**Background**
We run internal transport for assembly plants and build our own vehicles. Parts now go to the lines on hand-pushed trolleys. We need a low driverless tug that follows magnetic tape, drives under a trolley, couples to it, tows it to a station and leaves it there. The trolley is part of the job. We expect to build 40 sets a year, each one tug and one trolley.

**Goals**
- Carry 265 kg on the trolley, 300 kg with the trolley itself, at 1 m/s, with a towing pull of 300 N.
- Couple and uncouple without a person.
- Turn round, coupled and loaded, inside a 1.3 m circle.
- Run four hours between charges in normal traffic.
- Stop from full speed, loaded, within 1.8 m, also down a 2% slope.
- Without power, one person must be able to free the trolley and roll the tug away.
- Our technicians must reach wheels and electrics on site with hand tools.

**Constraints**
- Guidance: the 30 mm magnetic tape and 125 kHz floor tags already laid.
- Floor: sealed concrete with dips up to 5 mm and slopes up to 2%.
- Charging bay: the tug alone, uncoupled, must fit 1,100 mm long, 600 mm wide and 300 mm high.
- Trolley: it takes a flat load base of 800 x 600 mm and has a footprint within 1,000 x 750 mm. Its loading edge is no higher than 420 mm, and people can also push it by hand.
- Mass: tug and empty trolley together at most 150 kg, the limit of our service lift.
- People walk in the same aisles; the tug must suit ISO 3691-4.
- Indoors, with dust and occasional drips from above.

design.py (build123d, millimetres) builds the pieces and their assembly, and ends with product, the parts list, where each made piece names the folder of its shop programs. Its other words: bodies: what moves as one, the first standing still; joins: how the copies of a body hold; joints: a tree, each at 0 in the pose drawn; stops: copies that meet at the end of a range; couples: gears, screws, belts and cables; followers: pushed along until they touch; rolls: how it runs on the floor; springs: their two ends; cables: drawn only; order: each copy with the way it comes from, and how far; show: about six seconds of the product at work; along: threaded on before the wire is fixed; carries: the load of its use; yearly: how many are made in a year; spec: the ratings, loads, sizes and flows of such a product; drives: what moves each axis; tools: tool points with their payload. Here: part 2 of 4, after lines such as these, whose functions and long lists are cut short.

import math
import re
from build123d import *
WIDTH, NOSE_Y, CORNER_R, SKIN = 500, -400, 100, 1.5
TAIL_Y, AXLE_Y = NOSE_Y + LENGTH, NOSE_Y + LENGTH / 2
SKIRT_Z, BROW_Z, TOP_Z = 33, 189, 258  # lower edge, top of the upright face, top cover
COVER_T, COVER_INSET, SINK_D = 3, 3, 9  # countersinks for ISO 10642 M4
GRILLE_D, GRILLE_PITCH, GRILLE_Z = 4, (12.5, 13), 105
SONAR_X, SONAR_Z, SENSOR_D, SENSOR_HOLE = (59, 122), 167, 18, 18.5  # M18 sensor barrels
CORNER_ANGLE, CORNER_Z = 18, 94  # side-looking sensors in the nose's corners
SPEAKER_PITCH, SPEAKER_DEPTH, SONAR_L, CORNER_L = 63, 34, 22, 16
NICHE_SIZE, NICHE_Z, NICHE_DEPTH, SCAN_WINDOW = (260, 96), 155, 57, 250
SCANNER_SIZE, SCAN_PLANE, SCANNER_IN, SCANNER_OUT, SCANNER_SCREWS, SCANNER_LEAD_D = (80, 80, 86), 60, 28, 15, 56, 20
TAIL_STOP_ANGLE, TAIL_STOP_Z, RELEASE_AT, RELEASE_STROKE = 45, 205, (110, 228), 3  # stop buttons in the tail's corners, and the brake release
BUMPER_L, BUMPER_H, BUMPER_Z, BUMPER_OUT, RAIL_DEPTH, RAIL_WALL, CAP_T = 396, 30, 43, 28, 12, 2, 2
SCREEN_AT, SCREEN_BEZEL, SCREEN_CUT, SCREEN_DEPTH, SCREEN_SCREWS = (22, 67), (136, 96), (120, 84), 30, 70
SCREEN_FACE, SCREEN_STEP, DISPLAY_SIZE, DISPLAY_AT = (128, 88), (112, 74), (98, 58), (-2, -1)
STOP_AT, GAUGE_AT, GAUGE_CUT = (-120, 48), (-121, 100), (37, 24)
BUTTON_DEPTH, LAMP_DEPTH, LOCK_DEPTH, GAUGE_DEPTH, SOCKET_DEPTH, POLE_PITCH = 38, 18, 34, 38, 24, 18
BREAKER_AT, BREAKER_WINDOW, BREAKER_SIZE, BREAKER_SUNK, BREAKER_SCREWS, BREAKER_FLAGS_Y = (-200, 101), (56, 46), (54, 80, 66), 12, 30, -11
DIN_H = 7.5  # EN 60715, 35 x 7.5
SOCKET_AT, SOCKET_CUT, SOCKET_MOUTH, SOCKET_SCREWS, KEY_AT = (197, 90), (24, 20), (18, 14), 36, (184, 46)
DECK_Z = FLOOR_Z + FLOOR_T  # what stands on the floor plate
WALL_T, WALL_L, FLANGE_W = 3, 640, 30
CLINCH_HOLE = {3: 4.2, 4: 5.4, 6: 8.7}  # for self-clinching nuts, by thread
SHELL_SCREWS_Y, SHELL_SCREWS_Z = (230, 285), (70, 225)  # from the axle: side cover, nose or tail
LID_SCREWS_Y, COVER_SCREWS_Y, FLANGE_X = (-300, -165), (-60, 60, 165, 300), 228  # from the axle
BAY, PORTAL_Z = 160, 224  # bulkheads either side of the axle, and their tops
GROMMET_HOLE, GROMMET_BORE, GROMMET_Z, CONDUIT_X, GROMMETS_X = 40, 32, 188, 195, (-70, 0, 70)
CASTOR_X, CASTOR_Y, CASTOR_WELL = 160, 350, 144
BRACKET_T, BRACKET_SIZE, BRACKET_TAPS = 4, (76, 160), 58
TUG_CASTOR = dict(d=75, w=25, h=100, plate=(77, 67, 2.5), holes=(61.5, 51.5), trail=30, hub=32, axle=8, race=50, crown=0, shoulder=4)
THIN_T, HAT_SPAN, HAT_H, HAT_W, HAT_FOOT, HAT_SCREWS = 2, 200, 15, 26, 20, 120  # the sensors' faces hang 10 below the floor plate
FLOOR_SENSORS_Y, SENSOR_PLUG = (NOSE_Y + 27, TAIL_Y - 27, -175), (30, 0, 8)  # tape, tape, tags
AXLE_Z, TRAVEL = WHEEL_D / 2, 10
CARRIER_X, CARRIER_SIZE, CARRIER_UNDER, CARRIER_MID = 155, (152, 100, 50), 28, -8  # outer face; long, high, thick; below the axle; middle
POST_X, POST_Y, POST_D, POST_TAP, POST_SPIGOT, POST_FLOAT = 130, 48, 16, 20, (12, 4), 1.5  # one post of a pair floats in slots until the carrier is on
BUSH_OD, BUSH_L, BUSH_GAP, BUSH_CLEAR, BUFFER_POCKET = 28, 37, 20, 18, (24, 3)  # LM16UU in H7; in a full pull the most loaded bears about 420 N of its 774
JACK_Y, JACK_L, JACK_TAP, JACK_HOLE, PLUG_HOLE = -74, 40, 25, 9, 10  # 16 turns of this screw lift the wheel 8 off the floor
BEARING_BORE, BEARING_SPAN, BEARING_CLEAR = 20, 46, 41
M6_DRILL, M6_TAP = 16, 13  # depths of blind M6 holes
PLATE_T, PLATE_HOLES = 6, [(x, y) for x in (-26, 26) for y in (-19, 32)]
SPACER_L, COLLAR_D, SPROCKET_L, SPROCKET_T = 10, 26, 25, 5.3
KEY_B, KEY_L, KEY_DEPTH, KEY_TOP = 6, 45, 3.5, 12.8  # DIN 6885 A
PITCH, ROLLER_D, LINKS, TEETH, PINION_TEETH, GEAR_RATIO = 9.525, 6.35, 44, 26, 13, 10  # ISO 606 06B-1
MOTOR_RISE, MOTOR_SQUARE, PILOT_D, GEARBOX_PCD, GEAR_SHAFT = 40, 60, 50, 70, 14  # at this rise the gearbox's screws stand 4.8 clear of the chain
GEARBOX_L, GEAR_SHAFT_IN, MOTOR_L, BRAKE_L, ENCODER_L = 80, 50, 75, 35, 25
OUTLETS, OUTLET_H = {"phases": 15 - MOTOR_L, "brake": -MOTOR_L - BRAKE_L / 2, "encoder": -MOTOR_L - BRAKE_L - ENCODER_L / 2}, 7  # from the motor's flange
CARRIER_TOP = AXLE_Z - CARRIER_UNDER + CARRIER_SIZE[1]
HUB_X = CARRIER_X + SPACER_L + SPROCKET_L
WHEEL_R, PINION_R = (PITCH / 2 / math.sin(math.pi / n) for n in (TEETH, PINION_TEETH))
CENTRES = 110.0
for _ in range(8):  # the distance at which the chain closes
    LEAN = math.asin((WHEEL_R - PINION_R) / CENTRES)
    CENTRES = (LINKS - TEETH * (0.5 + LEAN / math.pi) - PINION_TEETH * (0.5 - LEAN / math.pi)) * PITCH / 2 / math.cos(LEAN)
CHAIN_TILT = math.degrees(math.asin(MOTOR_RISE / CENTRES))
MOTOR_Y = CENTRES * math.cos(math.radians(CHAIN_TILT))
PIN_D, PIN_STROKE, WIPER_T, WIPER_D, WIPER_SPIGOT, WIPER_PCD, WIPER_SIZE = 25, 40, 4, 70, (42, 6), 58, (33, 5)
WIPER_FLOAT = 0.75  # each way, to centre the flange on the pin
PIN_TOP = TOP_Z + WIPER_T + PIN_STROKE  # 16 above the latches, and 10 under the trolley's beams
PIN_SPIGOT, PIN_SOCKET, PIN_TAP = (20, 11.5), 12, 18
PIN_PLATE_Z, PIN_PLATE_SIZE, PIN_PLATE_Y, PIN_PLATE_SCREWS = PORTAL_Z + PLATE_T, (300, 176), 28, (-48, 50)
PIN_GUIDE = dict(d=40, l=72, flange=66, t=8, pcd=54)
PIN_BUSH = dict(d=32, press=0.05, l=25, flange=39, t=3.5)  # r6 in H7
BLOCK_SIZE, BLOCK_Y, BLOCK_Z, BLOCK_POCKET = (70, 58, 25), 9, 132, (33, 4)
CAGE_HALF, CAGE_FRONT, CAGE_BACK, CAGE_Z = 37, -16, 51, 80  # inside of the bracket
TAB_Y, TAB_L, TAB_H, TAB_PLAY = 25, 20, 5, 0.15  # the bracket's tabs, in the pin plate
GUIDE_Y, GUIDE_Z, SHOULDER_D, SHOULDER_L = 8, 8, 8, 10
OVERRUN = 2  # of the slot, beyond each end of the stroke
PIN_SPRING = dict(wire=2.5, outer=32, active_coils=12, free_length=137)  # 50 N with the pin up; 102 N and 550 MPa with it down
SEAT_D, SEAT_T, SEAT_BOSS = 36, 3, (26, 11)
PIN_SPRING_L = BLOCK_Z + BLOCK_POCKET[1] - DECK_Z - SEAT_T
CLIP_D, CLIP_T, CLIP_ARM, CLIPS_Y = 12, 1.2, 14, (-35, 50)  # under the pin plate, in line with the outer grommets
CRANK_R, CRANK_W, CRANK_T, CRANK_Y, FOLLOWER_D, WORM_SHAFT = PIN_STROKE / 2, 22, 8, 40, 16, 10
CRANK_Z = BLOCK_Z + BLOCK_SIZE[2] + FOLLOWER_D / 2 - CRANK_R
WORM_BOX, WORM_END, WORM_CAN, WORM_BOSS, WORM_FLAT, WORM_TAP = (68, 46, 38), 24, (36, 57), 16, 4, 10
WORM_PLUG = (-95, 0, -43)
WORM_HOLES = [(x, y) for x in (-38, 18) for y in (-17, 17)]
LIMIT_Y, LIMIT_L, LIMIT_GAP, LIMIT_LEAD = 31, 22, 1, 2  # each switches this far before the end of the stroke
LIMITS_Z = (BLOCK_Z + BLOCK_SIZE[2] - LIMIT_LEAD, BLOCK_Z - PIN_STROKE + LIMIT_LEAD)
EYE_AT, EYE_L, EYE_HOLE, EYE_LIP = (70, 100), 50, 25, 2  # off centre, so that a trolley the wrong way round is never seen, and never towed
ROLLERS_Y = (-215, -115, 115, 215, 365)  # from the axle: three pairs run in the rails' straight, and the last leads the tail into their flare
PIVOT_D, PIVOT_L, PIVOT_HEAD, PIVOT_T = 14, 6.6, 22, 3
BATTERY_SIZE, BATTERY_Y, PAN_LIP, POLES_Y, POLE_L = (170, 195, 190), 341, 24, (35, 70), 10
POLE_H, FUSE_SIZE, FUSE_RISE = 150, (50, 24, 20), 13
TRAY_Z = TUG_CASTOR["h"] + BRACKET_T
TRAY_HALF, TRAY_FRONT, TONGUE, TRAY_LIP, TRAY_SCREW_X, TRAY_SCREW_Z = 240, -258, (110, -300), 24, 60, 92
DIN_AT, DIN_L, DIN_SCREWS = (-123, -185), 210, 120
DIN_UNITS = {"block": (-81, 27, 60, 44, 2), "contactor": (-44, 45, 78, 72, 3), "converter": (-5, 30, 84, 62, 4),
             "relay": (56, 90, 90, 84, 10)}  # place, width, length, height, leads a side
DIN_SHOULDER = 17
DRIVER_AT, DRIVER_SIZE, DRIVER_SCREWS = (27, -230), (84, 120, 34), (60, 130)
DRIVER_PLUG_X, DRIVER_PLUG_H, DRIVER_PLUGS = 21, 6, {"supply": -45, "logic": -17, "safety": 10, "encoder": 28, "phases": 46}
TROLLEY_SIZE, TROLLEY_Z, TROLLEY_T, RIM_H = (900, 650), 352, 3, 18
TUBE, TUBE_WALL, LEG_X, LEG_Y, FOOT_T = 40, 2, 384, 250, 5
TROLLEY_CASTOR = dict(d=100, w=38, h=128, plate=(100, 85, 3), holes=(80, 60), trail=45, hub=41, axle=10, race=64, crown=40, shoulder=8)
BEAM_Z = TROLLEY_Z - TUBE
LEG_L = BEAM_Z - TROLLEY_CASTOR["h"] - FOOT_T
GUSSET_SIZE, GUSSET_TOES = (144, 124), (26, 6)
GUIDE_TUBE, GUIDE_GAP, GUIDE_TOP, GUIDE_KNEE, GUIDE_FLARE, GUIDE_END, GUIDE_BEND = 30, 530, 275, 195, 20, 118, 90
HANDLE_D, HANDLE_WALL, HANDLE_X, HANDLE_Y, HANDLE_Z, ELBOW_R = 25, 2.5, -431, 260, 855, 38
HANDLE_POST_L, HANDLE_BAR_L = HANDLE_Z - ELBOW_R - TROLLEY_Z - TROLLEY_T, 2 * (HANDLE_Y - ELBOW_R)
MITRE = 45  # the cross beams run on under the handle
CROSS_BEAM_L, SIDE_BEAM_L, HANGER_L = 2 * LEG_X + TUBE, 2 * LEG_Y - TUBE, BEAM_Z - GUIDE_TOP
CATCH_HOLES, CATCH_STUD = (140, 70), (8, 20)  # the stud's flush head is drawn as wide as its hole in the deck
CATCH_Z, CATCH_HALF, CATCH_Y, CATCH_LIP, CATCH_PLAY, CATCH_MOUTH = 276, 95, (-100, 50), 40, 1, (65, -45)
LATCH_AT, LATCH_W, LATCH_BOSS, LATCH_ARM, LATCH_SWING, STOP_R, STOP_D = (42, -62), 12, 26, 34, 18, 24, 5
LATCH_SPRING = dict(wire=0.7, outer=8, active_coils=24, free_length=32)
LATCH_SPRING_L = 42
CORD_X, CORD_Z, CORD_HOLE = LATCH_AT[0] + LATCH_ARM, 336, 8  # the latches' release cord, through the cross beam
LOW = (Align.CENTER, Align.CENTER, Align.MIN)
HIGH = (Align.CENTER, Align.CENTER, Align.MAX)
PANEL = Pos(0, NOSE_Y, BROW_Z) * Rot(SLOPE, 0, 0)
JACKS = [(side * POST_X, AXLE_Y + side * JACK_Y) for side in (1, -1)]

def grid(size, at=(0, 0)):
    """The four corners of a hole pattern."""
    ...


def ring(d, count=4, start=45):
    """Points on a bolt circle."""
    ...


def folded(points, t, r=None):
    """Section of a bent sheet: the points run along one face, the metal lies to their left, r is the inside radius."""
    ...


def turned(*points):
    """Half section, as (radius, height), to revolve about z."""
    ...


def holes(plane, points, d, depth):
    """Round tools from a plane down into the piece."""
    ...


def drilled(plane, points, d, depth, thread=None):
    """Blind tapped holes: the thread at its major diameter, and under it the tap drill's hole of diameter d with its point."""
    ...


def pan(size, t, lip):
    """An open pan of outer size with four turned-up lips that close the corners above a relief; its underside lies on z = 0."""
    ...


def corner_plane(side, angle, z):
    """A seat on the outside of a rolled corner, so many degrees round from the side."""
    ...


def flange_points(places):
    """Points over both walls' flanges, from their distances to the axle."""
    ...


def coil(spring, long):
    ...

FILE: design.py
# ======================================================================== tow pin

def make_pin_plate():
    tab = CAGE_HALF + BRACKET_T + TAB_PLAY - PLATE_T / 2
    with BuildPart() as plate:
        with BuildSketch():
            with Locations((0, PIN_PLATE_Y)):
                RectangleRounded(*PIN_PLATE_SIZE, 10)
            Circle(PIN_GUIDE["d"] / 2 + 0.2, mode=Mode.SUBTRACT)
            with Locations(*ring(PIN_GUIDE["pcd"])):
                Circle(2.5, mode=Mode.SUBTRACT)  # M5
            with Locations((-tab, TAB_Y), (tab, TAB_Y)):  # the slots' outer sides and their ends locate the bracket
                Rectangle(PLATE_T, TAB_L + 2 * TAB_PLAY, mode=Mode.SUBTRACT)
            with Locations(*grid((2 * POST_X, 2 * POST_Y), (0, AXLE_Y))):
                Circle(10.5, mode=Mode.SUBTRACT)  # over the posts' screws
            with Locations(*[(s * POST_X, y) for s in (-1, 1) for y in PIN_PLATE_SCREWS]):
                Circle(3.5, mode=Mode.SUBTRACT)
            with Locations(JACKS[0]):
                Circle(JACK_HOLE / 2, mode=Mode.SUBTRACT)
            with Locations(*[(s * (GROMMETS_X[-1] + CLIP_ARM), y) for s in (-1, 1) for y in CLIPS_Y]):
                Circle(2, mode=Mode.SUBTRACT)  # M4
            with Locations(EYE_AT):
                Circle(SENSOR_HOLE / 2, mode=Mode.SUBTRACT)
        extrude(amount=PLATE_T)
    return plate.part


def make_pin_bracket():
    """A U about the pin's axis; z is the height above the floor. One slot keeps the block from turning, and leaves the guiding to the bushes."""
    half, t = CAGE_HALF, BRACKET_T
    side, back = Plane.YZ.offset(half + t), Plane((0, CAGE_BACK + t, CRANK_Z), x_dir=(0, 0, 1), z_dir=(0, 1, 0))
    with BuildPart() as cage:
        with BuildSketch(Plane.XY.offset(CAGE_Z)):
            add(folded([(-half, CAGE_FRONT), (-half, CAGE_BACK), (half, CAGE_BACK), (half, CAGE_FRONT)], t))
        extrude(amount=PIN_PLATE_Z - CAGE_Z)
        with Locations(*[(s * (half + t / 2), TAB_Y, PIN_PLATE_Z) for s in (-1, 1)]):
            Box(t, TAB_L, TAB_H, align=LOW)
        with BuildSketch(Plane.YZ.offset(-half)):
            with Locations((GUIDE_Y, BLOCK_Z + GUIDE_Z - CRANK_R)):
                SlotCenterToCenter(PIN_STROKE + 2 * OVERRUN, SHOULDER_D + 0.4, rotation=90)
        extrude(amount=-t, mode=Mode.SUBTRACT)
        add(holes(side, [(LIMIT_Y, z) for z in LIMITS_Z], 8, t), mode=Mode.SUBTRACT)  # M8 x 1
        add(holes(back, WORM_HOLES, 4.5, t) + holes(back, [(0, 0)], WORM_BOSS + 1, t), mode=Mode.SUBTRACT)
    return cage.part


def make_pin_guide():
    """Holds a bush at each end; the flange seats on z = 0."""
    r, flange, bore, low, top = PIN_GUIDE["d"] / 2, PIN_GUIDE["flange"] / 2, PIN_BUSH["d"] / 2, -PIN_GUIDE["l"], PIN_GUIDE["t"]
    with BuildPart() as guide:
        revolve(turned((bore + 0.5, low), (r - 0.5, low), (r, low + 0.5), (r, 0), (flange, 0), (flange, top - 0.5), (flange - 0.5, top),
                       (bore + 0.5, top), (bore, top - 0.5), (bore, low + 0.5)), Axis.Z)
        with Locations(*ring(PIN_GUIDE["pcd"])):
            Hole(2.75)
    return guide.part


def make_tow_pin():
    """Its shoulder seats on the block, at z = 0, and sets its height."""
    long, r, spigot, low = PIN_TOP - BLOCK_Z - BLOCK_SIZE[2], PIN_D / 2 - 0.01, PIN_SPIGOT[0] / 2 - 0.025, -PIN_SPIGOT[1]  # g6
    with BuildPart() as pin:
        revolve(turned((0, low), (spigot - 0.8, low), (spigot, low + 0.8), (spigot, 0), (r - 0.5, 0), (r, 0.5), (r, long - 3), (r - 3, long), (0, long)), Axis.Z)
        add(drilled(-Plane.XY.offset(low), [(0, 0)], 6.8, PIN_TAP + 4, (8, PIN_TAP)), mode=Mode.SUBTRACT)
    return pin.part


def make_pin_block():
    wide, deep, high = BLOCK_SIZE
    with BuildPart() as block:
        with Locations((0, BLOCK_Y)):
            Box(wide, deep, high, align=LOW)
        add(holes(Plane.XY.offset(high), [(0, 0)], PIN_SPIGOT[0], PIN_SOCKET), mode=Mode.SUBTRACT)
        chamfer(block.edges().filter_by(GeomType.CIRCLE).sort_by(Axis.Z)[-1], 0.5)
        Hole(4.5)
        add(holes(-Plane.XY, [(0, 0)], *BLOCK_POCKET), mode=Mode.SUBTRACT)  # the spring's seat
        add(drilled(Plane((-wide / 2, GUIDE_Y, GUIDE_Z), z_dir=(-1, 0, 0)), [(0, 0)], 5, M6_DRILL, (6, M6_TAP)), mode=Mode.SUBTRACT)
    return block.part


def make_spring_seat():
    r, boss, high = SEAT_D / 2, SEAT_BOSS[0] / 2, SEAT_BOSS[1]
    with BuildPart() as foot:
        revolve(turned((3.3, 0), (r, 0), (r, SEAT_T), (boss, SEAT_T), (boss, high - 1.5), (boss - 1.5, high), (3.3, high)), Axis.Z)
    return foot.part


def make_crank():
    """The D hole carries the torque; the set screw draws its flat on to the shaft's."""
    with BuildSketch() as bore:
        Circle(WORM_SHAFT / 2 + 0.1)
        with Locations((WORM_FLAT, 0)):
            Rectangle(WORM_SHAFT, WORM_SHAFT, align=(Align.MIN, Align.CENTER), mode=Mode.SUBTRACT)
    with BuildPart() as crank:
        with BuildSketch():
            with Locations((CRANK_R / 2, 0)):
                SlotCenterToCenter(CRANK_R, CRANK_W)
            add(bore.sketch, mode=Mode.SUBTRACT)
            with Locations((CRANK_R, 0)):
                Circle(3, mode=Mode.SUBTRACT)  # M6
        extrude(amount=CRANK_T)
        add(holes(Plane((-CRANK_W / 2, 0, CRANK_T / 2), z_dir=(-1, 0, 0)), [(0, 0)], 4, CRANK_W / 2), mode=Mode.SUBTRACT)  # M4
    return crank.part


def make_pin_spring():
    return coil(PIN_SPRING, PIN_SPRING_L)


def make_wiper_flange():
    """Seats on z = 0; the wiper goes in from below."""
    r, spigot, seat, bore = WIPER_D / 2, WIPER_SPIGOT[0] / 2, WIPER_SIZE[0] / 2, PIN_D / 2 + 0.5
    low = -WIPER_SPIGOT[1]
    with BuildPart() as flange:
        revolve(turned((seat + 0.5, low), (spigot - 0.5, low), (spigot, low + 0.5), (spigot, 0), (r, 0), (r, WIPER_T - 1), (r - 1, WIPER_T), (bore, WIPER_T),
                       (bore, low + WIPER_SIZE[1]), (seat, low + WIPER_SIZE[1]), (seat, low + 0.5)), Axis.Z)
        with Locations(*ring(WIPER_PCD)):
            Hole(2 + WIPER_FLOAT)
    return flange.part


# ======================================================================== trolley

def make_trolley_deck():
    with BuildPart() as deck:
        add(pan(TROLLEY_SIZE, TROLLEY_T, RIM_H))
        add(holes(Plane.XY.offset(TROLLEY_T), grid(CATCH_HOLES)[1:3], CATCH_STUD[0], TROLLEY_T), mode=Mode.SUBTRACT)
    return deck.part


def box_section(side):
    with BuildSketch(mode=Mode.PRIVATE) as section:
        RectangleRounded(side, side, 2 * TUBE_WALL)
        RectangleRounded(side - 2 * TUBE_WALL, side - 2 * TUBE_WALL, TUBE_WALL, mode=Mode.SUBTRACT)
    return section.sketch


def box_tube(side, long):
    with BuildPart(mode=Mode.PRIVATE) as tube:
        extrude(box_section(side), long)
    return tube.part


def cord_holes():
    """Across and along the cross beam."""
    return [(CORD_Z - BEAM_Z - TUBE / 2, CROSS_BEAM_L / 2 + side * CORD_X) for side in (-1, 1)]


def make_cross_beam():
    """Its underside starts on z = 0; its top, at +y, runs on under the handle's post."""
    with BuildPart() as beam:
        with BuildSketch(Plane.XY.offset(-2 * TUBE)):
            add(box_section(TUBE))
        extrude(amount=CROSS_BEAM_L + 2 * TUBE)
        split(bisect_by=Plane((0, -TUBE / 2, 0), z_dir=Vector(0, 0, 1).rotate(Axis.X, -MITRE)))
        add(holes(Plane.YZ.offset(TUBE / 2), cord_holes(), CORD_HOLE, TUBE), mode=Mode.SUBTRACT)
    return beam.part


def make_side_beam():
    return box_tube(TUBE, SIDE_BEAM_L)


def make_leg():
    return box_tube(TUBE, LEG_L)


def make_rail_hanger():
    return box_tube(GUIDE_TUBE, HANGER_L)


def make_foot_plate():
    with BuildPart() as foot:
        with BuildSketch():
            RectangleRounded(*TROLLEY_CASTOR["plate"][1::-1], 7)
            with GridLocations(*TROLLEY_CASTOR["holes"][::-1], 2, 2):
                Circle(4.5, mode=Mode.SUBTRACT)
            Circle(4, mode=Mode.SUBTRACT)  # vents the leg
        extrude(amount=FOOT_T)
    return foot.part


def make_gusset():
    wide, high = GUSSET_SIZE
    with BuildPart() as gusset:
        with BuildSketch():
            Polygon((0, 0), (-wide, 0), (-wide, -GUSSET_TOES[1]), (-GUSSET_TOES[0], -high), (0, -high), align=None)
        extrude(amount=TROLLEY_T / 2, both=True)
    return gusset.part


def make_guide_rail():
    """Its middle runs along y; the ends flare toward +x."""
    out, on = (GUIDE_END * f(math.radians(GUIDE_FLARE)) for f in (math.sin, math.cos))
    with BuildPart() as rail:
        with BuildLine() as path:
            FilletPolyline((out, -GUIDE_KNEE - on), (0, -GUIDE_KNEE), (0, GUIDE_KNEE), (out, GUIDE_KNEE + on), radius=GUIDE_BEND)
        with BuildSketch(Plane(path.line @ 0, x_dir=(0, 0, 1), z_dir=path.line % 0)):
            add(box_section(GUIDE_TUBE))
        sweep()
    return rail.part


def pipe(long):
    with BuildPart(mode=Mode.PRIVATE) as tube:
        Cylinder(HANDLE_D / 2, long, align=LOW)
        Hole(HANDLE_D / 2 - HANDLE_WALL)
    return tube.part


def make_handle_post():
    return pipe(HANDLE_POST_L)


def make_handle_bar():
    return pipe(HANDLE_BAR_L)


def latch_stops():
    """The two pins that the right latch's arm meets, shut and open, from its pivot."""
    clear = math.degrees(math.asin((LATCH_W + STOP_D) / 2 / STOP_R))
    return [(STOP_R * math.cos(math.radians(a)), STOP_R * math.sin(math.radians(a))) for a in (clear, -LATCH_SWING - clear)]


def make_catch():
    """A channel about the pin's axis with a V mouth toward -y; its underside lies on z = 0."""
    half, high, slot, t = CATCH_HALF, TROLLEY_Z - CATCH_Z, PIN_D / 2 + CATCH_PLAY, BRACKET_T
    (front, back), (mouth, throat), (px, py) = CATCH_Y, CATCH_MOUTH, LATCH_AT
    with BuildPart() as catch:
        with BuildSketch(Plane.XZ.offset(-back)):
            add(folded([(CATCH_LIP - half, high), (-half, high), (-half, 0), (half, 0), (half, high), (half - CATCH_LIP, high)], t))
        extrude(amount=back - front)
        with BuildSketch():
            Polygon((slot, 0), (-slot, 0), (-slot, throat), (-mouth / 2 - slot, front), (mouth / 2 + slot, front), (slot, throat), align=None)
            Circle(slot)
            for side in (-1, 1):
                with Locations((side * px, py)):
                    Circle(3.1)
                with Locations(*[(side * (px + x), py + y) for x, y in latch_stops()]):
                    Circle(STOP_D / 2)
                with Locations((side * (px + LATCH_ARM), py + LATCH_SPRING_L + 4)):
                    Circle(2)  # M4
        extrude(amount=t, mode=Mode.SUBTRACT)
        add(holes(Plane.XY.offset(high), grid(CATCH_HOLES)[1:3], 9, t), mode=Mode.SUBTRACT)
    return catch.part


def make_latch():
    """The right latch about its pivot: a strut that points at the pin, and an arm for the spring and the stops."""
    reach = math.hypot(*LATCH_AT) - PIN_D / 2 - CATCH_PLAY
    with BuildPart() as latch:
        with BuildSketch() as outline:
            Rectangle(reach + 1, LATCH_W, rotation=math.degrees(math.atan2(-LATCH_AT[1], -LATCH_AT[0])), align=(Align.MIN, Align.CENTER))
            Circle(reach, mode=Mode.INTERSECT)
            with Locations((LATCH_ARM / 2, 0)):
                SlotCenterToCenter(LATCH_ARM, LATCH_W)
            Circle(LATCH_BOSS / 2)
            fillet(outline.vertices().filter_by(lambda v: abs(math.hypot(v.X, v.Y) - LATCH_BOSS / 2) < 0.01), 2)
            Circle(PIVOT_D / 2 + 0.15, mode=Mode.SUBTRACT)
            with Locations((LATCH_ARM, 0)):
                Circle(2, mode=Mode.SUBTRACT)  # M4
        extrude(amount=PLATE_T / 2, both=True)
    return latch.part


def make_latch_spring():
    return coil(LATCH_SPRING, LATCH_SPRING_L)


# ======================================================================== bought: fasteners

def screw(head, d, long, socket):
    """The head's half section stands on the shank; socket is (across flats, depth)."""
    top = max(z for r, z in head)
    with BuildPart(mode=Mode.PRIVATE) as part:
        revolve(turned((0, -long), (0.38 * d, -long), (d / 2, 0.12 * d - long), *head, (0, top)), Axis.Z)
        with BuildSketch(Plane.XY.offset(top)):
            RegularPolygon(socket[0] / 2, 6, major_radius=False)
        extrude(amount=-socket[1], mode=Mode.SUBTRACT)
    return part.part


def make_cap_screw(d, long):
    r, key = {4: (3.5, 3), 5: (4.25, 4), 6: (5, 5), 8: (6.5, 6)}[d]
    return screw([(d / 2, 0), (r, 0), (r, 0.9 * d), (r - 0.1 * d, d)], d, long, (key, 0.55 * d))


def make_button_screw(d, long):
    r, key, k = {3: 2.85, 4: 3.8, 6: 5.25}[d], {3: 2, 4: 2.5, 6: 4}[d], 0.55 * d
    return screw([(d / 2, 0), (r, 0), (r, 0.15 * k), (0.9 * r, 0.4 * k), (0.7 * r, 0.78 * k), (0.48 * r, k)], d, long, (key, 0.6 * k))


def make_flanged_screw():
    """ISO 7380-2, M8 x 16."""
    return screw([(4, 0), (8.9, 0), (8.9, 1.2), (6.8, 1.5), (5.2, 3.4), (3.4, 4.4)], 8, 16, (5, 2.6))


def make_countersunk_screw(d, long):
    return screw([(d / 2, -0.62 * d), (1.12 * d, 0)], d, long, (0.625 * d, 0.45 * d))


def make_set_screw(d, long):
    return screw([(d / 2, 0)], d, long, (d / 2, 0.4 * long))


def make_shoulder_screw():
    r = SHOULDER_D / 2
    return screw([(3, -2.6), (2.3, -2.6), (2.3, 0), (r, 0), (r, SHOULDER_L), (6.5, SHOULDER_L), (6.5, SHOULDER_L + 5.5)], 6, 11, (4, 3.3))


def make_nut(d, flats=None, high=None):
    flats, high = (flats, high) if flats else {3: (5.5, 2.4), 4: (7, 3.2)}[d]
    with BuildPart() as nut:
        with BuildSketch():
            RegularPolygon(flats / 2, 6, major_radius=False)
            Circle(d / 2, mode=Mode.SUBTRACT)
        extrude(amount=high)
    return nut.part


def make_lock_nut(d):
    """ISO 10511, with its nylon collar."""
    flats, high, collar = {4: (7, 3.2, 1.8), 6: (10, 5.2, 1.8), 8: (13, 6.8, 2.4)}[d]
    with BuildPart() as nut:
        add(make_nut(d, flats, high))
        revolve(turned((d / 2, high), (0.47 * flats, high), (0.4 * flats, high + collar), (d / 2, high + collar)), Axis.Z)
    return nut.part


def make_spring_pin(d, long):
    with BuildPart() as pin:
        Cylinder(d / 2, long, align=LOW)
        chamfer(pin.edges().filter_by(GeomType.CIRCLE), 0.5)
        Hole(d / 2 - 1)
        Box(d, 0.6, long, align=(Align.MIN, Align.CENTER, Align.MIN), mode=Mode.SUBTRACT)
    return pin.part


def make_bolt(d, long):
    """ISO 4017, threaded up to the head."""
    flats, high = {6: (10, 4), 8: (13, 5.3)}[d]
    with BuildPart() as bolt:
        with BuildSketch():
            RegularPolygon(flats / 2, 6, major_radius=False)
        extrude(amount=high)
        revolve(turned((0, 0), (0, -long), (d / 2 - 0.6, -long), (d / 2, 0.6 - long), (d / 2, 0)), Axis.Z)
    return bolt.part


def make_ring(outer, bore, high):
    with BuildPart() as part:
        Cylinder(outer / 2, high, align=LOW)
        if bore:
            Hole(bore / 2)
    return part.part


def make_clinch_nut(d):
    shank, (r, high) = CLINCH_HOLE[d] / 2, {3: (3.15, 1.5), 4: (3.95, 2), 6: (5.5, 4)}[d]
    with BuildPart() as nut:
        revolve(turned((d / 2, -0.9), (shank, -0.9), (shank, 0), (r, 0), (r, high), (d / 2, high)), Axis.Z)
    return nut.part


def make_weld_stud():
    with BuildPart() as stud:
        Cylinder(2.25, 0.8, align=LOW)
        Cylinder(1.5, 8, align=LOW)
    return stud.part


def make_key():
    with BuildPart() as key:
        with BuildSketch(Plane.YZ):
            SlotOverall(KEY_L, KEY_B, rotation=90)
        extrude(amount=KEY_B)
    return key.part


def make_grommet(hole, bore, panel, lip, barb):
    """The flange lies under z = 0, and the barb beyond the panel."""
    r, wall = hole / 2, (hole - bore) / 2
    with BuildPart() as grommet:
        revolve(turned((bore / 2, -lip), (r + 0.75 * wall, -lip), (r + wall, 0), (r, 0), (r, panel), (r + barb, panel),
                       (r - 0.5, panel + lip), (bore / 2, panel + lip)), Axis.Z)
    return grommet.part


def make_hole_plug():
    """The head seats on z = 0."""
    r = PLUG_HOLE / 2
    with BuildPart() as plug:
        revolve(turned((0, 0), (r - 1.1, 0), (r - 1.1, -9), (r - 0.5, -9), (r + 0.3, -COVER_T - 0.8), (r - 0.05, -COVER_T), (r - 0.05, 0),
                       (r + 1.5, 0), (r + 1.5, 1.2), (r, 1.5), (0, 1.5)), Axis.Z)
        with Locations((0, 0, -0.8)):  # slots between its four fingers
            with PolarLocations(r, 4):
                Box(r, 1.4, 9, align=HIGH, mode=Mode.SUBTRACT)
    return plug.part


def make_cable_clip():
    """A P-clip, closed: its legs lie on z = 0 toward +x, and the leads run along y."""
    r = CLIP_D / 2 + CLIP_T
    with BuildPart() as clip:
        with BuildSketch(Plane.XZ):
            Rectangle(CLIP_ARM + 5, 2 * CLIP_T, align=(Align.MIN, Align.MIN))
            with Locations((0, r)):
                Circle(r)
                Circle(CLIP_D / 2, mode=Mode.SUBTRACT)
        extrude(amount=5, both=True)
        add(holes(Plane.XY.offset(2 * CLIP_T), [(CLIP_ARM, 0)], 4.4, 2 * CLIP_T), mode=Mode.SUBTRACT)
    return clip.part


def make_tube_plug():
    inside = TUBE - 2 * TUBE_WALL
    with BuildPart() as plug:
        with BuildSketch():
            RectangleRounded(TUBE, TUBE, 2 * TUBE_WALL)
        extrude(amount=5)
        chamfer(plug.edges().group_by(Axis.Z)[-1], 1.5)
        for side, planes, deep in ((inside - 2, [0], 13), (inside, [-3, -6, -9], 1)):  # the sleeve; its ribs, as the tube bends them
            with BuildSketch(*[Plane.XY.offset(z) for z in planes]):
                RectangleRounded(side, side, TUBE_WALL + 0.5)
                RectangleRounded(inside - 5, inside - 5, 1, mode=Mode.SUBTRACT)
            extrude(amount=-deep)
    return plug.part


# ======================================================================== bought: running gear

def make_castor_plate(c):
    """The plate's top lies on z = 0; the wheel trails toward -x."""
    long, wide, t = c["plate"]
    with BuildPart() as plate:
        with BuildSketch():
            RectangleRounded(long, wide, 2.5 * t)
            with GridLocations(*c["holes"], 2, 2):
                Circle(4.25, mode=Mode.SUBTRACT)
        extrude(amount=-t)
        revolve(turned((0, -t), (0, -t - 15), (8, -t - 15), (8, -t - 12.7), (6, -t - 12.7), (6, -t - 4.8),
                       (0.46 * c["race"], -t - 4.8), (0.36 * c["race"], -t)), Axis.Z)  # upper race, king pin
    return plate.part


def make_castor_fork(c):
    top, axle, half = -c["plate"][2] - 10, c["d"] / 2 - c["h"], c["hub"] / 2
    with BuildPart() as fork:
        with BuildSketch(Plane.YZ):
            add(folded([(-half, -c["h"]), (-half, top - 2.5), (half, top - 2.5), (half, -c["h"])], 2.5))
        extrude(amount=c["d"], both=True)
        with BuildSketch(Plane.XZ):
            Polygon((c["race"] / 2, top), (-c["trail"] - 12, top), (-c["trail"] - 12, axle + 3), (-c["trail"] - 9, axle - 10),
                    (8 - c["trail"], axle - 11), (c["race"] / 2, top - 12), align=None)
        extrude(amount=c["d"], both=True, mode=Mode.INTERSECT)
        revolve(turned((0, top), (c["race"] / 2, top), (0.46 * c["race"], top + 5), (0, top + 5)), Axis.Z)  # lower race
        add(holes(Plane.XY, [(0, 0)], 12.2, 25), mode=Mode.SUBTRACT)
        with Locations(Location((-c["trail"], 0, axle), (90, 0, 0))):
            Cylinder(c["axle"] / 2, c["hub"] + 5)
        for side in (-1, 1):  # axle bolt's head and nut
            with BuildSketch(Plane((-c["trail"], side * (half + 2.5), axle), (1, 0, 0), (0, side, 0))):
                RegularPolygon(0.7 * c["axle"], 6, major_radius=False)
            extrude(amount=0.6 * c["axle"])
    return fork.part


def make_castor_wheel(c):
    """crown is the tread's radius across the wheel, or 0 for a flat tread."""
    r, half, bore, hub = c["d"] / 2, c["w"] / 2, c["axle"] / 2 + 0.1, c["hub"] / 2 - 0.2
    rim = r - c["crown"] + math.sqrt(c["crown"] ** 2 - half ** 2) if c["crown"] else r
    side = [(bore, hub), (bore + 6, hub), (bore + 6, 0.4 * half), (0.62 * r, 0.4 * half), (0.66 * r, half), (rim, half)]
    with BuildPart() as wheel:
        with BuildSketch() as section:
            with BuildLine():
                Polyline(*side[::-1], *[(x, -y) for x, y in side])
                if c["crown"]:
                    ThreePointArc((rim, -half), (r, 0), (rim, half))
                else:
                    Line((r, -half), (r, half))
            make_face()
            fillet(section.vertices().group_by(Axis.X)[-1], c["shoulder"])
        revolve(axis=Axis.Y)
    return wheel.part


def make_bearing_inner(b):
    return make_ring(b["inner"], BEARING_BORE, b["w"])


def make_bearing_outer(b):
    r, w, land, seal = b["d"] / 2, b["w"], b["outer"] / 2, b["inner"] / 2 + 0.05
    with BuildPart() as race:
        revolve(turned((seal, 0.3), (land, 0.3), (land, 0), (r, 0), (r, w), (land, w), (land, w - 0.3), (seal, w - 0.3)), Axis.Z)
    return race.part


def make_post_bush():
    """A linear ball bush; its end seals lie a little inside the sleeve."""
    bore, r = POST_D / 2 + 0.02, BUSH_OD / 2
    end = [(bore, 0.8), (r - 2.4, 0.8), (r - 2.4, 0), (r - 0.5, 0), (r, 0.5)]
    with BuildPart() as bush:
        revolve(turned(*end, *[(x, BUSH_L - z) for x, z in end[::-1]]), Axis.Z)
    return bush.part

def sprocket(teeth, bore, hub, key, key_top):
    """Teeth about z = 0, the hub toward -z, a gap and the keyway along +x."""
    p, t = PITCH / 2 / math.sin(math.pi / teeth), SPROCKET_T / 2
    tip, seat, half = p + 0.3 * ROLLER_D, 0.51 * ROLLER_D, math.radians(70 - 45 / teeth)
    end = (p - seat * math.cos(half), seat * math.sin(half))
    lip = (tip + 0.5, end[1] + (tip + 0.5 - end[0]) / math.tan(half))
    with BuildPart(mode=Mode.PRIVATE) as wheel:
        revolve(turned((bore / 2, t - SPROCKET_L), (hub / 2, t - SPROCKET_L), (hub / 2, -t), (tip - 4.5, -t),
                       (tip, 1.2 - t), (tip, t - 1.2), (tip - 4.5, t), (bore / 2, t)), Axis.Z)
        with BuildSketch(mode=Mode.PRIVATE) as gap:
            with BuildLine():
                ThreePointArc(end, (p - seat, 0), (end[0], -end[1]))
                Polyline((end[0], -end[1]), (lip[0], -lip[1]), lip, end)
            make_face()
        with BuildSketch():
            with PolarLocations(0, teeth):
                add(gap.sketch)
        extrude(amount=t, both=True, mode=Mode.SUBTRACT)
        Box(key_top, key, 3 * SPROCKET_L, align=(Align.MIN, Align.CENTER, Align.CENTER), mode=Mode.SUBTRACT)
    return wheel.part


def make_wheel_sprocket():
    return sprocket(TEETH, BEARING_BORE, 50, KEY_B, KEY_TOP)


def make_motor_sprocket():
    with BuildPart() as pinion:
        add(sprocket(PINION_TEETH, GEAR_SHAFT, 28, 5, 9.3))
        add(holes(Plane.YZ.offset(14), [(0, -SPROCKET_L / 2)], 5, 6), mode=Mode.SUBTRACT)  # M5
    return pinion.part


def chain_pins():
    """Each pin, clockwise from the top of the wheel's sprocket; the motor's lies at x = CENTRES."""
    lean, run = math.degrees(LEAN), CENTRES * math.cos(LEAN) / PITCH
    round_pinion, pins = PINION_TEETH * (0.5 - LEAN / math.pi), []
    for s in range(LINKS):
        if s < run:
            pins.append(Vector(s * PITCH, WHEEL_R).rotate(Axis.Z, -lean))
        elif s < run + round_pinion:
            pins.append(Vector(CENTRES, 0) + Vector(0, PINION_R).rotate(Axis.Z, -lean - (s - run) * 360 / PINION_TEETH))
        elif s < 2 * run + round_pinion:
            pins.append(Vector((2 * run + round_pinion - s) * PITCH, -WHEEL_R).rotate(Axis.Z, lean))
        else:
            pins.append(Vector(0, -WHEEL_R).rotate(Axis.Z, lean - (s - 2 * run - round_pinion) * 360 / TEETH))
    return pins


def make_chain():
    pins = chain_pins()
    links = [Location((p + q) / 2, (0, 0, math.degrees(math.atan2(q.Y - p.Y, q.X - p.X)))) for p, q in zip(pins, pins[1:] + pins[:1])]
    with BuildPart() as chain:
        for which, z, thick, high in ((0, 2.86, 1.4, 8.26), (1, 4.26, 1.1, 8)):  # inner plates, outer plates
            with BuildSketch(Plane.XY.offset(z), Plane.XY.offset(-z - thick)):
                with Locations(*links[which::2]):
                    SlotCenterToCenter(PITCH, high)
            extrude(amount=thick)
        with Locations(*pins):
            Cylinder(ROLLER_D / 2, 5.72)
    return chain.part


def motor_case(long, cut=8):
    """A length of the 60 mm frame, from z = 0 toward -z."""
    with BuildPart(mode=Mode.PRIVATE) as case:
        Box(MOTOR_SQUARE, MOTOR_SQUARE, long, align=HIGH)
        chamfer(case.edges().filter_by(Axis.Z), cut)
    return case.part


def make_gearbox():
    """The flange's face lies on z = 0."""
    with BuildPart() as box:
        add(motor_case(12, 3))
        Cylinder(MOTOR_SQUARE / 2 - 0.5, GEARBOX_L, align=HIGH)
        with Locations((0, 0, 20 - GEARBOX_L)):
            add(motor_case(20, 3))
        Cylinder(PILOT_D / 2, 3, align=LOW)
        add(holes(Plane.XY.offset(3), [(0, 0)], 17.1, GEARBOX_L + 3), mode=Mode.SUBTRACT)
        add(holes(Plane.XY, ring(GEARBOX_PCD), 5, 12), mode=Mode.SUBTRACT)
    return box.part


def make_gearbox_shaft():
    end = HUB_X - CARRIER_X
    with BuildPart() as shaft:
        revolve(turned((0, -GEAR_SHAFT_IN), (8.5, -GEAR_SHAFT_IN), (8.5, SPACER_L), (GEAR_SHAFT / 2 - 0.01, SPACER_L),
                       (GEAR_SHAFT / 2 - 0.01, end - 0.5), (GEAR_SHAFT / 2 - 0.5, end), (0, end)), Axis.Z)
        with BuildSketch(Plane.YZ.offset(4)):  # its key
            with Locations((0, end - SPROCKET_L / 2)):
                SlotOverall(20, 4.98, rotation=90)
        extrude(amount=5)
    return shaft.part


def outlet(z):
    """A lead's socket on top of the motor."""
    return Solid.make_cylinder(6, OUTLET_H + 1, Plane((0, MOTOR_SQUARE / 2 - 1, z), z_dir=(0, 1, 0)))


def make_motor_stator():
    with BuildPart() as stator:
        add(motor_case(MOTOR_L))
        add(outlet(OUTLETS["phases"]))
        Hole(7.05)
        with Locations((0, 0, -MOTOR_L / 2)):
            Cylinder(16, MOTOR_L - 20, mode=Mode.SUBTRACT)
    return stator.part


def make_motor_rotor():
    with BuildPart() as rotor:
        Cylinder(7, GEARBOX_L - GEAR_SHAFT_IN - 0.2, align=LOW)
        Cylinder(7, MOTOR_L + BRAKE_L + 10, align=HIGH)
        with Locations((0, 0, -MOTOR_L / 2)):
            Cylinder(15.5, MOTOR_L - 21)
    return rotor.part


def make_motor_brake():
    with BuildPart() as brake:
        add(motor_case(BRAKE_L))
        add(outlet(OUTLETS["brake"] + MOTOR_L))
        Hole(7.1)
    return brake.part


def make_motor_encoder():
    with BuildPart() as cap:
        add(motor_case(ENCODER_L))
        chamfer(cap.faces().sort_by(Axis.Z)[0].edges(), 2)
        add(outlet(OUTLETS["encoder"] + MOTOR_L + BRAKE_L))
        Hole(7.1, 11)
    return cap.part


def make_pin_bush():
    """The flange seats on z = 0."""
    bore, r, flange, t = PIN_D / 2 + 0.02, (PIN_BUSH["d"] + PIN_BUSH["press"]) / 2, PIN_BUSH["flange"] / 2, PIN_BUSH["t"]
    low = t - PIN_BUSH["l"]
    with BuildPart() as bush:
        revolve(turned((bore + 0.6, low), (r - 0.6, low), (r, low + 0.6), (r, 0), (flange, 0), (flange, t),
                       (bore + 0.6, t), (bore, t - 0.6), (bore, low + 0.6)), Axis.Z)
    return bush.part


def make_worm_gearbox():
    """The mounting face lies on z = 0, the motor toward -x."""
    long, wide, high = WORM_BOX
    with BuildPart() as unit:
        with Locations((WORM_END - long / 2, 0)):
            Box(long, wide, high, align=HIGH)
        fillet(unit.edges().filter_by(Axis.Z), 3)
        Cylinder(WORM_BOSS / 2, 1, align=LOW)
        with Locations(Location((WORM_END - long, 0, -high / 2), (0, 90, 0))):
            Cylinder(WORM_CAN[0] / 2, WORM_CAN[1], align=HIGH)
        with Locations(WORM_PLUG):
            Box(6, 8, 7, align=LOW)  # its socket
        Hole(WORM_SHAFT / 2 + 0.05)
        add(holes(Plane.XY, WORM_HOLES, 4, WORM_TAP), mode=Mode.SUBTRACT)
    return unit.part


def make_worm_shaft():
    with BuildPart() as shaft:
        with Locations((0, 0, 15)):
            Cylinder(WORM_SHAFT / 2 - 0.01, 15 + WORM_BOX[2], align=HIGH)
        with Locations((WORM_FLAT + WORM_SHAFT / 2, 0, 15)):
            Box(WORM_SHAFT, WORM_SHAFT, 12, align=HIGH, mode=Mode.SUBTRACT)  # the flat
    return shaft.part


def make_follower_stud():
    with BuildPart() as stud:
        revolve(turned((0, -CRANK_T), (3, -CRANK_T), (3, 0), (5.5, 0), (5.5, 1.5), (4, 1.5), (4, 10.7), (5.5, 10.7), (5.5, 12.2), (0, 12.2)), Axis.Z)
    return stud.part


def make_follower_roller():
    with BuildPart() as roller:
        revolve(turned((4.03, 1.6), (5.6, 1.6), (5.6, 0.6), (FOLLOWER_D / 2, 0.6), (FOLLOWER_D / 2, 11.6), (5.6, 11.6), (5.6, 10.6), (4.03, 10.6)), Axis.Z)
    return roller.part


def make_wiper():
    r, high = WIPER_SIZE[0] / 2, WIPER_SIZE[1]
    with BuildPart() as wiper:
        revolve(turned((PIN_D / 2 + 1.5, 0), (r, 0), (r, high), (PIN_D / 2, high), (PIN_D / 2, high - 1)), Axis.Z)
    return wiper.part


def make_handle_elbow():
    """From the top of a post, on z = 0, over toward +y."""
    with BuildPart() as elbow:
        with BuildSketch():
            Circle(HANDLE_D / 2)
            Circle(HANDLE_D / 2 - HANDLE_WALL, mode=Mode.SUBTRACT)
        revolve(axis=Axis((0, ELBOW_R, 0), (-1, 0, 0)), revolution_arc=90)
        r = HANDLE_D / 2
        for end in (Location(), Location((0, ELBOW_R, ELBOW_R), (90, 0, 0))):  # the weld beads
            add(end * Rot(0, 0, 40) * Solid.revolve(turned((r - 1.5, 0), (r + 1, 0), (r + 1, 1), (r - 1.5, 4)).face(), 360, Axis.Z))
    return elbow.part


# ======================================================================== bought: electrics
# What sits in a panel has the panel's front on z = 0.

def edge_section(out):
    """A safety edge's outline, with x outward from the shell."""
    with BuildSketch(mode=Mode.PRIVATE) as section:
        with Locations((RAIL_DEPTH, 0)):
            Rectangle(out - RAIL_DEPTH, BUMPER_H, align=(Align.MIN, Align.CENTER))
        fillet(section.vertices().group_by(Axis.X)[-1], 10)
    return section.sketch


def edge_chamber(out, play=0):
    """The hollow in which it switches."""
    with BuildSketch(mode=Mode.PRIVATE) as chamber:
        with Locations(((RAIL_DEPTH + out) / 2, 0)):
            RectangleRounded(out - RAIL_DEPTH - 6 - play, 20 - play, 4.5)
    return chamber.sketch


def make_safety_edge(out):
    with BuildPart() as edge:
        with BuildSketch(Plane.YZ):
            add(edge_section(out))
            with Locations((RAIL_DEPTH, 0)):
                Rectangle(5, BUMPER_H - 14.4, align=(Align.MAX, Align.CENTER))
            with Locations((RAIL_DEPTH - RAIL_WALL, 0)):
                Rectangle(4.5, BUMPER_H - 2 * RAIL_WALL - 0.4, align=(Align.MAX, Align.CENTER))  # the foot
            add(edge_chamber(out), mode=Mode.SUBTRACT)
        extrude(amount=BUMPER_L / 2, both=True)
    return edge.part


def make_edge_cap(out):
    with BuildPart() as cap:
        with BuildSketch(Plane.YZ):
            add(edge_section(out))
            Rectangle(RAIL_DEPTH, BUMPER_H, align=(Align.MIN, Align.CENTER))
        extrude(amount=CAP_T)
        with BuildSketch(Plane.YZ):
            add(edge_chamber(out, 0.1))
        extrude(amount=-8)
    return cap.part


def make_barrel_sensor(d, head, long):
    """A threaded barrel, with a head of (diameter, height) in front of the panel."""
    r, high = head[0] / 2, head[1]
    with BuildPart() as sensor:
        revolve(turned((0, -long), (d / 2, -long), (d / 2, 0), (r, 0), (r, high - 1), (r - 1, high), (0.7 * r, high), (0.7 * r, high - 0.6), (0, high - 0.6)),
                Axis.Z)
    return sensor.part


def make_screen_case():
    """The bezel includes its panel gasket, which takes up the clamp's tolerance"""
    with BuildPart() as case:
        Box(*SCREEN_BEZEL, 6, align=LOW)
        fillet(case.edges().filter_by(Axis.Z), 3)
        chamfer(case.edges().group_by(Axis.Z)[-1], 1.5)
        Box(SCREEN_CUT[0] - 1, SCREEN_CUT[1] - 1, SCREEN_DEPTH, align=HIGH)
        with BuildSketch(Plane.XY.offset(6)):  # the face lies sunk in a raised rim
            RectangleRounded(*SCREEN_FACE, 2)
        extrude(amount=-0.5, mode=Mode.SUBTRACT)
        with BuildSketch(Plane.XY.offset(5.5)):  # a step round the display
            with Locations(DISPLAY_AT):
                RectangleRounded(*SCREEN_STEP, 3)
        extrude(amount=-0.5, mode=Mode.SUBTRACT)
        with Locations((*DISPLAY_AT, 6)):
            Box(*DISPLAY_SIZE, 2.5, align=HIGH, mode=Mode.SUBTRACT)
        add(holes(-Plane.XY.offset(-SCREEN_DEPTH), grid((SCREEN_SCREWS, 0))[::2], 4, 8), mode=Mode.SUBTRACT)
    return case.part


def make_screen_glass():
    with BuildPart() as glass:
        with Locations((*DISPLAY_AT, 3.5)):
            Box(*DISPLAY_SIZE, 1.5, align=LOW)
    return glass.part


def make_button_barrel():
    """Bezel, thread and contact housing in one, with its terminals in the back."""
    with BuildPart() as barrel:
        revolve(turned((0, -BUTTON_DEPTH), (10.5, -BUTTON_DEPTH), (10.5, -14), (11, -14), (11, 0), (14.5, 0),
                       (14.5, 8), (12.5, 10), (11.4, 10), (11.4, 1), (0, 1)), Axis.Z)
        add(holes(-Plane.XY.offset(-BUTTON_DEPTH), ring(14), 4, 2), mode=Mode.SUBTRACT)
    return barrel.part


def make_button_cap():
    with BuildPart() as cap:
        with Locations((0, 0, 1)):
            Cylinder(11.3, 10, align=LOW)
        fillet(cap.edges().sort_by(Axis.Z)[-1], 2)
    return cap.part


def make_release_knob():
    """Lies flush in its bezel, and springs back when it is let go."""
    with BuildPart() as knob:
        with Locations((0, 0, 1 + RELEASE_STROKE)):
            Cylinder(11.3, 9 - RELEASE_STROKE, align=LOW)
        fillet(knob.edges().sort_by(Axis.Z)[-1], 1)
    return knob.part


def make_stop_head():
    with BuildPart() as head:
        with Locations((0, 0, 20)):
            Cylinder(19, 17, align=LOW)
        fillet(head.edges().group_by(Axis.Z)[-1], 8)
        with Locations((0, 0, 1)):
            Cylinder(11.3, 20, align=LOW)
    return head.part


def make_gauge():
    wide, high = GAUGE_CUT[0] - 0.4, GAUGE_CUT[1] - 0.4
    with BuildPart() as gauge:
        with BuildSketch():
            Polygon((-26, 0), (-17, -15), (17, -15), (26, 0), (17, 15), (-17, 15), align=None)
        extrude(amount=4)
        Box(wide, high, GAUGE_DEPTH, align=HIGH)
        with BuildSketch(Plane.XZ):  # sprung barbs behind the panel
            for s in (-1, 1):
                Polygon((s * wide / 2, -SKIN), (s * (wide / 2 + 0.8), -SKIN), (s * wide / 2, -SKIN - 6), align=None)
        extrude(amount=5, both=True)
        with Locations((0, 0, 4)):
            Box(30, 10, 1, align=HIGH, mode=Mode.SUBTRACT)
    return gauge.part


def make_gauge_window():
    with BuildPart() as window:
        with Locations((0, 0, 3)):
            Box(30, 10, 0.8, align=LOW)
    return window.part


def din_clip(wide):
    """The two hooks that snap over a rail whose lips' top lies on z = 0."""
    with BuildPart(mode=Mode.PRIVATE) as hooks:
        with BuildSketch(Plane.YZ):
            for s in (-1, 1):
                Polygon((s * 17.55, 0), (s * 17.55, -1), (s * 16.9, -1), (s * 17.9, -4), (s * 19, -4), (s * 19, 0), align=None)
        extrude(amount=wide / 2, both=True)
    return hooks.part


def make_breaker():
    """Three poles; the face lies on z = 0."""
    wide, long, deep = BREAKER_SIZE
    with BuildPart() as breaker:
        Box(wide, 45, 17, align=HIGH)
        with Locations((0, 0, -17)):
            Box(wide, long, deep - 17, align=HIGH)
        add(holes(Plane.XY.offset(-17), [(x, y) for x in (-POLE_PITCH, 0, POLE_PITCH) for y in (-31, 31)], 8, 4), mode=Mode.SUBTRACT)  # terminal screws
        with Locations((0, BREAKER_FLAGS_Y)):  # each pole's on/off window
            with GridLocations(POLE_PITCH, 0, 3, 1):
                Box(9, 4, 1, align=HIGH, mode=Mode.SUBTRACT)
        with GridLocations(POLE_PITCH, 0, 2, 1):  # the seams between the poles
            Box(0.6, 45, 0.5, align=HIGH, mode=Mode.SUBTRACT)
        with Locations((0, 0, -deep)):
            add(din_clip(wide))
    return breaker.part


def make_breaker_toggle():
    with BuildPart() as toggle:
        with Locations((0, 3, 4)):
            Box(2 * POLE_PITCH + 10, 8, 5, align=LOW)
        with Locations(*[(x, 0, 0) for x in (-POLE_PITCH, 0, POLE_PITCH)]):
            Box(10, 12, 5, align=LOW)
    return toggle.part


def make_charge_socket():
    with BuildPart() as socket:
        with BuildSketch() as flange:
            Polygon((-25, 0), (-12, -14), (12, -14), (25, 0), (12, 15), (-12, 15), align=None)
            fillet(flange.vertices(), 4)
        extrude(amount=3)
        Box(SOCKET_CUT[0] - 2, SOCKET_CUT[1] - 2, SOCKET_DEPTH, align=HIGH)
        with Locations((0, 0, 3)):
            Box(*SOCKET_MOUTH, 14, align=HIGH, mode=Mode.SUBTRACT)
        with Locations((-5, -2.5, -11), (5, -2.5, -11), (0, 3, -11)):
            Cylinder(2.5, 12, align=LOW)  # insulating sleeves, with the contacts deep inside
            Cylinder(1.3, 12, align=LOW, mode=Mode.SUBTRACT)
        add(holes(Plane.XY.offset(3), grid((SOCKET_SCREWS, 0))[::2], 3.4, 3), mode=Mode.SUBTRACT)
    return socket.part


def make_socket_cap():
    """Lies on the socket's flange, at z = 0."""
    with BuildPart() as cap:
        with BuildSketch():
            RectangleRounded(*SOCKET_CUT, 4)
        extrude(amount=2.5)
        chamfer(cap.edges().group_by(Axis.Z)[-1], 1)
        Box(*SOCKET_MOUTH, 1.8, align=HIGH)
    return cap.part


def make_key_switch():
    with BuildPart() as lock:
        revolve(turned((0, -LOCK_DEPTH), (8, -LOCK_DEPTH), (8, -14), (9.5, -14), (9.5, 0), (12.5, 0), (12.5, 6),
                       (10.5, 8), (5.1, 8), (5.1, 6), (6.1, 6), (6.1, -12), (0, -12)), Axis.Z)
    return lock.part


def make_switch_key():
    with BuildPart() as key:
        with BuildSketch(Plane.YZ):
            with Locations((0, 8)):
                Rectangle(7, 6, align=(Align.CENTER, Align.MIN))
            with Locations((0, 20)):
                Circle(8)
            with Locations((0, 23)):
                Circle(2, mode=Mode.SUBTRACT)
        extrude(amount=1, both=True)
        revolve(turned((0, -11.9), (6, -11.9), (6, 5.9), (5, 5.9), (5, 8), (0, 8)), Axis.Z)  # the plug that it turns
    return key.part


def make_speaker():
    """The flange's front lies on z = 0."""
    with BuildPart() as speaker:
        with BuildSketch():
            RectangleRounded(78, 78, 8)
            with GridLocations(SPEAKER_PITCH, SPEAKER_PITCH, 2, 2):
                Circle(2.5, mode=Mode.SUBTRACT)
        extrude(amount=-2)
        revolve(turned((0, -2), (0, -SPEAKER_DEPTH), (25, -SPEAKER_DEPTH), (25, -20), (36, -2)), Axis.Z)
        revolve(turned((0, 0), (0, -12), (10, -15), (34, 0)), Axis.Z, mode=Mode.SUBTRACT)  # the cone
    return speaker.part


def make_floor_sensor(long, wide):
    """Hangs from z = 0, with its plug on top."""
    with BuildPart() as sensor:
        Box(long, wide, 30, align=HIGH)
        fillet(sensor.edges().filter_by(Axis.Z), 3)
        with Locations(SENSOR_PLUG):
            Cylinder(5.5, SENSOR_PLUG[2], align=HIGH)
        add(holes(Plane.XY, grid((HAT_SCREWS, 0))[::2], 4, 8), mode=Mode.SUBTRACT)
    return sensor.part


def make_scanner():
    """Its screws and its two leads lie on y = 0, and it looks toward -y."""
    wide, deep, high = SCANNER_SIZE
    base = 2 * SCAN_PLANE - high + 6
    with BuildPart() as scanner:
        with Locations((0, -SCANNER_OUT)):
            Box(wide, deep, base, align=LOW)
        fillet(scanner.edges().filter_by(Axis.Z), 10)
        with Locations((0, -SCANNER_OUT, base)):  # the window, and its cap
            Cone(0.38 * wide, 0.46 * wide, high - base - 6, align=LOW)
        with Locations((0, -SCANNER_OUT, high)):
            Cylinder(0.48 * wide, 6, align=HIGH)
        add(holes(-Plane.XY, grid((SCANNER_SCREWS, 0))[::2], 4, 8), mode=Mode.SUBTRACT)
    return scanner.part


def make_battery():
    poles = Plane((-BATTERY_SIZE[0] / 2 - POLE_L, 0, POLE_H), x_dir=(0, 1, 0), z_dir=(-1, 0, 0))
    with BuildPart() as pack:
        Box(*BATTERY_SIZE, align=LOW)
        fillet(pack.edges().filter_by(Axis.Z), 6)
        chamfer(pack.edges().group_by(Axis.Z)[0], 2)
        add(holes(poles, [(y, 0) for y in POLES_Y], 16, POLE_L))  # terminals
        add(holes(poles, [(POLES_Y[0], 0)], 6, POLE_L + 2), mode=Mode.SUBTRACT)  # M6
    return pack.part


def make_main_fuse():
    """A terminal fuse in its insulated holder, whose lug lies on the battery's pole at z = 0; the lead leaves the far end."""
    with BuildPart() as holder:
        with Locations((FUSE_RISE, 0)):
            Box(*FUSE_SIZE, align=LOW)
        fillet(holder.edges().filter_by(Axis.Z), 4)
        with Locations((0, 0, FUSE_SIZE[2])):
            CounterBoreHole(3.3, 5.5, FUSE_SIZE[2] - 3)
    return holder.part


def make_foam_strip(size):
    """Its glued face lies on z = 0."""
    with BuildPart() as pad:
        Box(*size, align=HIGH)
    return pad.part


def make_din_rail(long, screws):
    with BuildPart() as rail:
        with BuildSketch(Plane.YZ):
            add(folded([(-17.5, 6.5), (-13.5, 6.5), (-13.5, 0), (13.5, 0), (13.5, 6.5), (17.5, 6.5)], 1, 0.8))
        extrude(amount=long / 2, both=True)
        add(holes(Plane.XY.offset(1), grid((screws, 0))[::2], 4.5, 1), mode=Mode.SUBTRACT)
    return rail.part


def din_terminals(name):
    """The front row, then the back row, from the left."""
    wide, long, high, ways = DIN_UNITS[name][1:]
    return [((k + 0.5) * wide / ways - wide / 2, side * (long - DIN_SHOULDER) / 2, 0.7 * high) for side in (-1, 1) for k in range(ways)]


def make_din_unit(name):
    """A housing that clips on the rail, whose lips' top lies on z = 0; its terminals are on the two shoulders."""
    wide, long, high = DIN_UNITS[name][1:4]
    with BuildPart() as unit:
        Box(wide, long, 0.7 * high, align=LOW)
        Box(wide, long - 2 * DIN_SHOULDER, high, align=LOW)
        add(din_clip(wide))
        add(holes(Plane.XY, din_terminals(name), 6.5, 1), mode=Mode.SUBTRACT)
    return unit.part


def make_driver():
    wide, long, high = DRIVER_SIZE
    with BuildPart() as driver:
        Box(wide, DRIVER_SCREWS[1] + 10, 3, align=LOW)
        Box(wide, long, high, align=LOW)
        with Locations(*[(x, y, high) for x in (-DRIVER_PLUG_X, DRIVER_PLUG_X) for y in DRIVER_PLUGS.values()]):
            Box(34, 11, DRIVER_PLUG_H, align=LOW)  # drive rail and bus; logic supply and fault contact; STO and speeds; each motor's encoder and phases
        add(holes(Plane.XY.offset(3), grid(DRIVER_SCREWS), 4.5, 3), mode=Mode.SUBTRACT)
    return driver.part


# ======================================================================== places

X, Y, Z = Vector(1, 0, 0), Vector(0, 1, 0), Vector(0, 0, 1)
FLIP, HALF_TURN = Rot(180, 0, 0), Rot(0, 0, 180)
SIDES = (1, -1)


def seat(point, z, x=None):
    """A place whose z points the given way."""
    return Location(Plane(point, x_dir=x, z_dir=z))


def spot(place, x=0, y=0, z=0):
    """A point of a placed piece."""
    return [round(v, 3) for v in (place * Pos(x, y, z)).position]


def aim(place, x=0, y=0, z=1):
    """A direction of a placed piece."""
    return [round(a - b, 3) for a, b in zip(spot(place, x, y, z), spot(place))]


HALVES = [Pos(0, AXLE_Y) * Rot(0, 0, a) for a in (0, 180)]  # right and far; left and near
ENDS = [Pos(0, NOSE_Y), Pos(0, TAIL_Y) * HALF_TURN]
AXLES = [h * seat((0, 0, AXLE_Z), X, Y) for h in HALVES]
WHEELS = [a * Rot(0, 0, CHAIN_TILT + 90 - math.degrees(LEAN)) for a in AXLES]  # turned so that the teeth meet the chain
MOTORS = [a * Pos(MOTOR_Y, MOTOR_RISE, CARRIER_X) for a in AXLES]
PINION_TURN = CHAIN_TILT + 90 - math.degrees(LEAN) + (CENTRES * math.cos(LEAN) / PITCH % 1) * 360 / PINION_TEETH
PINIONS = [m * Rot(0, 0, PINION_TURN - 3 * 360 / PINION_TEETH) for m in MOTORS]
POSTS = [h * Pos(POST_X, s * POST_Y) for h in HALVES for s in SIDES]
PORTALS = [Pos(s * POST_X, AXLE_Y, PORTAL_Z) for s in SIDES]
TUG_CASTORS = [Pos(x, y, TUG_CASTOR["h"]) * Rot(0, 0, 90) for x, y in grid((2 * CASTOR_X, 2 * CASTOR_Y), (0, AXLE_Y))]
LEGS = grid((2 * LEG_X, 2 * LEG_Y))
TROLLEY_CASTORS = [Pos(x, y, TROLLEY_CASTOR["h"]) * Rot(0, 0, 90) for x, y in LEGS]
HATS = [Pos(0, y, DECK_Z) for y in FLOOR_SENSORS_Y]
ROLLERS = [Pos(*point, TOP_Z) for point in flange_points(ROLLERS_Y[:1]) + flange_points(ROLLERS_Y[1:])]  # the lid's, then the cover's
KEEPERS = [Pos(s * POST_X, AXLE_Y, CARRIER_TOP) * Rot(0, 0, 90) for s in SIDES]
GUIDE = Pos(0, 0, PIN_PLATE_Z + PLATE_T)
CLIPS = [seat((s * GROMMETS_X[-1], y, PIN_PLATE_Z), -Z, X * s) for s in SIDES for y in CLIPS_Y]
FASCIA = PANEL * Pos(0, 0, SKIN)
SHELL_SEATS = [h * seat((WIDTH / 2, s * y, z), X) for h in HALVES for y in SHELL_SCREWS_Y for s in SIDES for z in SHELL_SCREWS_Z]
COVER_SEATS = [Pos(*point, TOP_Z) for point in flange_points(LID_SCREWS_Y + COVER_SCREWS_Y)]
TRAY_SEATS = [seat((s * TRAY_SCREW_X, AXLE_Y - BAY - WALL_T - THIN_T, TRAY_SCREW_Z), -Y) for s in SIDES]
SONARS = [seat((s * x, NOSE_Y, SONAR_Z), -Y, X) for x in SONAR_X for s in (-1, 1)]
CORNERS = [ENDS[0] * Location(corner_plane(s, CORNER_ANGLE, CORNER_Z)) for s in (-1, 1)]
TAIL_STOPS = [ENDS[1] * Location(corner_plane(s, TAIL_STOP_ANGLE, TAIL_STOP_Z)) for s in (-1, 1)]  # right, left
RELEASE = ENDS[1] * seat((RELEASE_AT[0], 0, RELEASE_AT[1]), -Y, X)
SPEAKER = seat((0, NOSE_Y + SKIN, GRILLE_Z), -Y, X)
BUMPERS = [e * Pos(0, 0, BUMPER_Z) * HALF_TURN for e in ENDS]
NICHE = seat((0, TAIL_Y - SKIN - NICHE_DEPTH, NICHE_Z), Y, -X)
SCANNER = ENDS[1] * Pos(0, SKIN + SCANNER_IN, NICHE_Z - NICHE_SIZE[1] / 2 + SKIN)
WORM = seat((0, CAGE_BACK + BRACKET_T, CRANK_Z), -Y, Z)
CRANK = seat((0, CRANK_Y + CRANK_T, CRANK_Z), -Y, Z)
FOLLOWER = CRANK * Pos(CRANK_R, 0, CRANK_T)
LIMITS = [seat((BLOCK_SIZE[0] / 2 + LIMIT_GAP, LIMIT_Y, z), X, Y) for z in LIMITS_Z]
EYE = Pos(*EYE_AT, TOP_Z + EYE_LIP)
BATTERY = Pos(0, BATTERY_Y, DECK_Z + THIN_T)
FUSE = BATTERY * seat((-BATTERY_SIZE[0] / 2 - POLE_L, POLES_Y[0], POLE_H), -X, Z)
TRAY = Pos(0, 0, TRAY_Z + THIN_T)
DIN = {name: TRAY * Pos(DIN_AT[0] + unit[0], DIN_AT[1], DIN_H) for name, unit in DIN_UNITS.items()}
DRIVER = TRAY * Pos(*DRIVER_AT)
PIVOTS = [Pos(s * LATCH_AT[0], LATCH_AT[1], CATCH_Z + BRACKET_T) for s in SIDES]
LATCH_SPRING_Z = PLATE_T + 8
HANGER_X = (GUIDE_GAP + GUIDE_TUBE) / 2 + (LEG_Y - GUIDE_KNEE) * math.tan(math.radians(GUIDE_FLARE))


def copies(piece, places):
    return [place * piece for place in places]


def on(places, points, z=0, turn=Location()):
    """Places at the given points of each place."""
    return [place * Pos(*point, z) * turn for place in places for point in points]
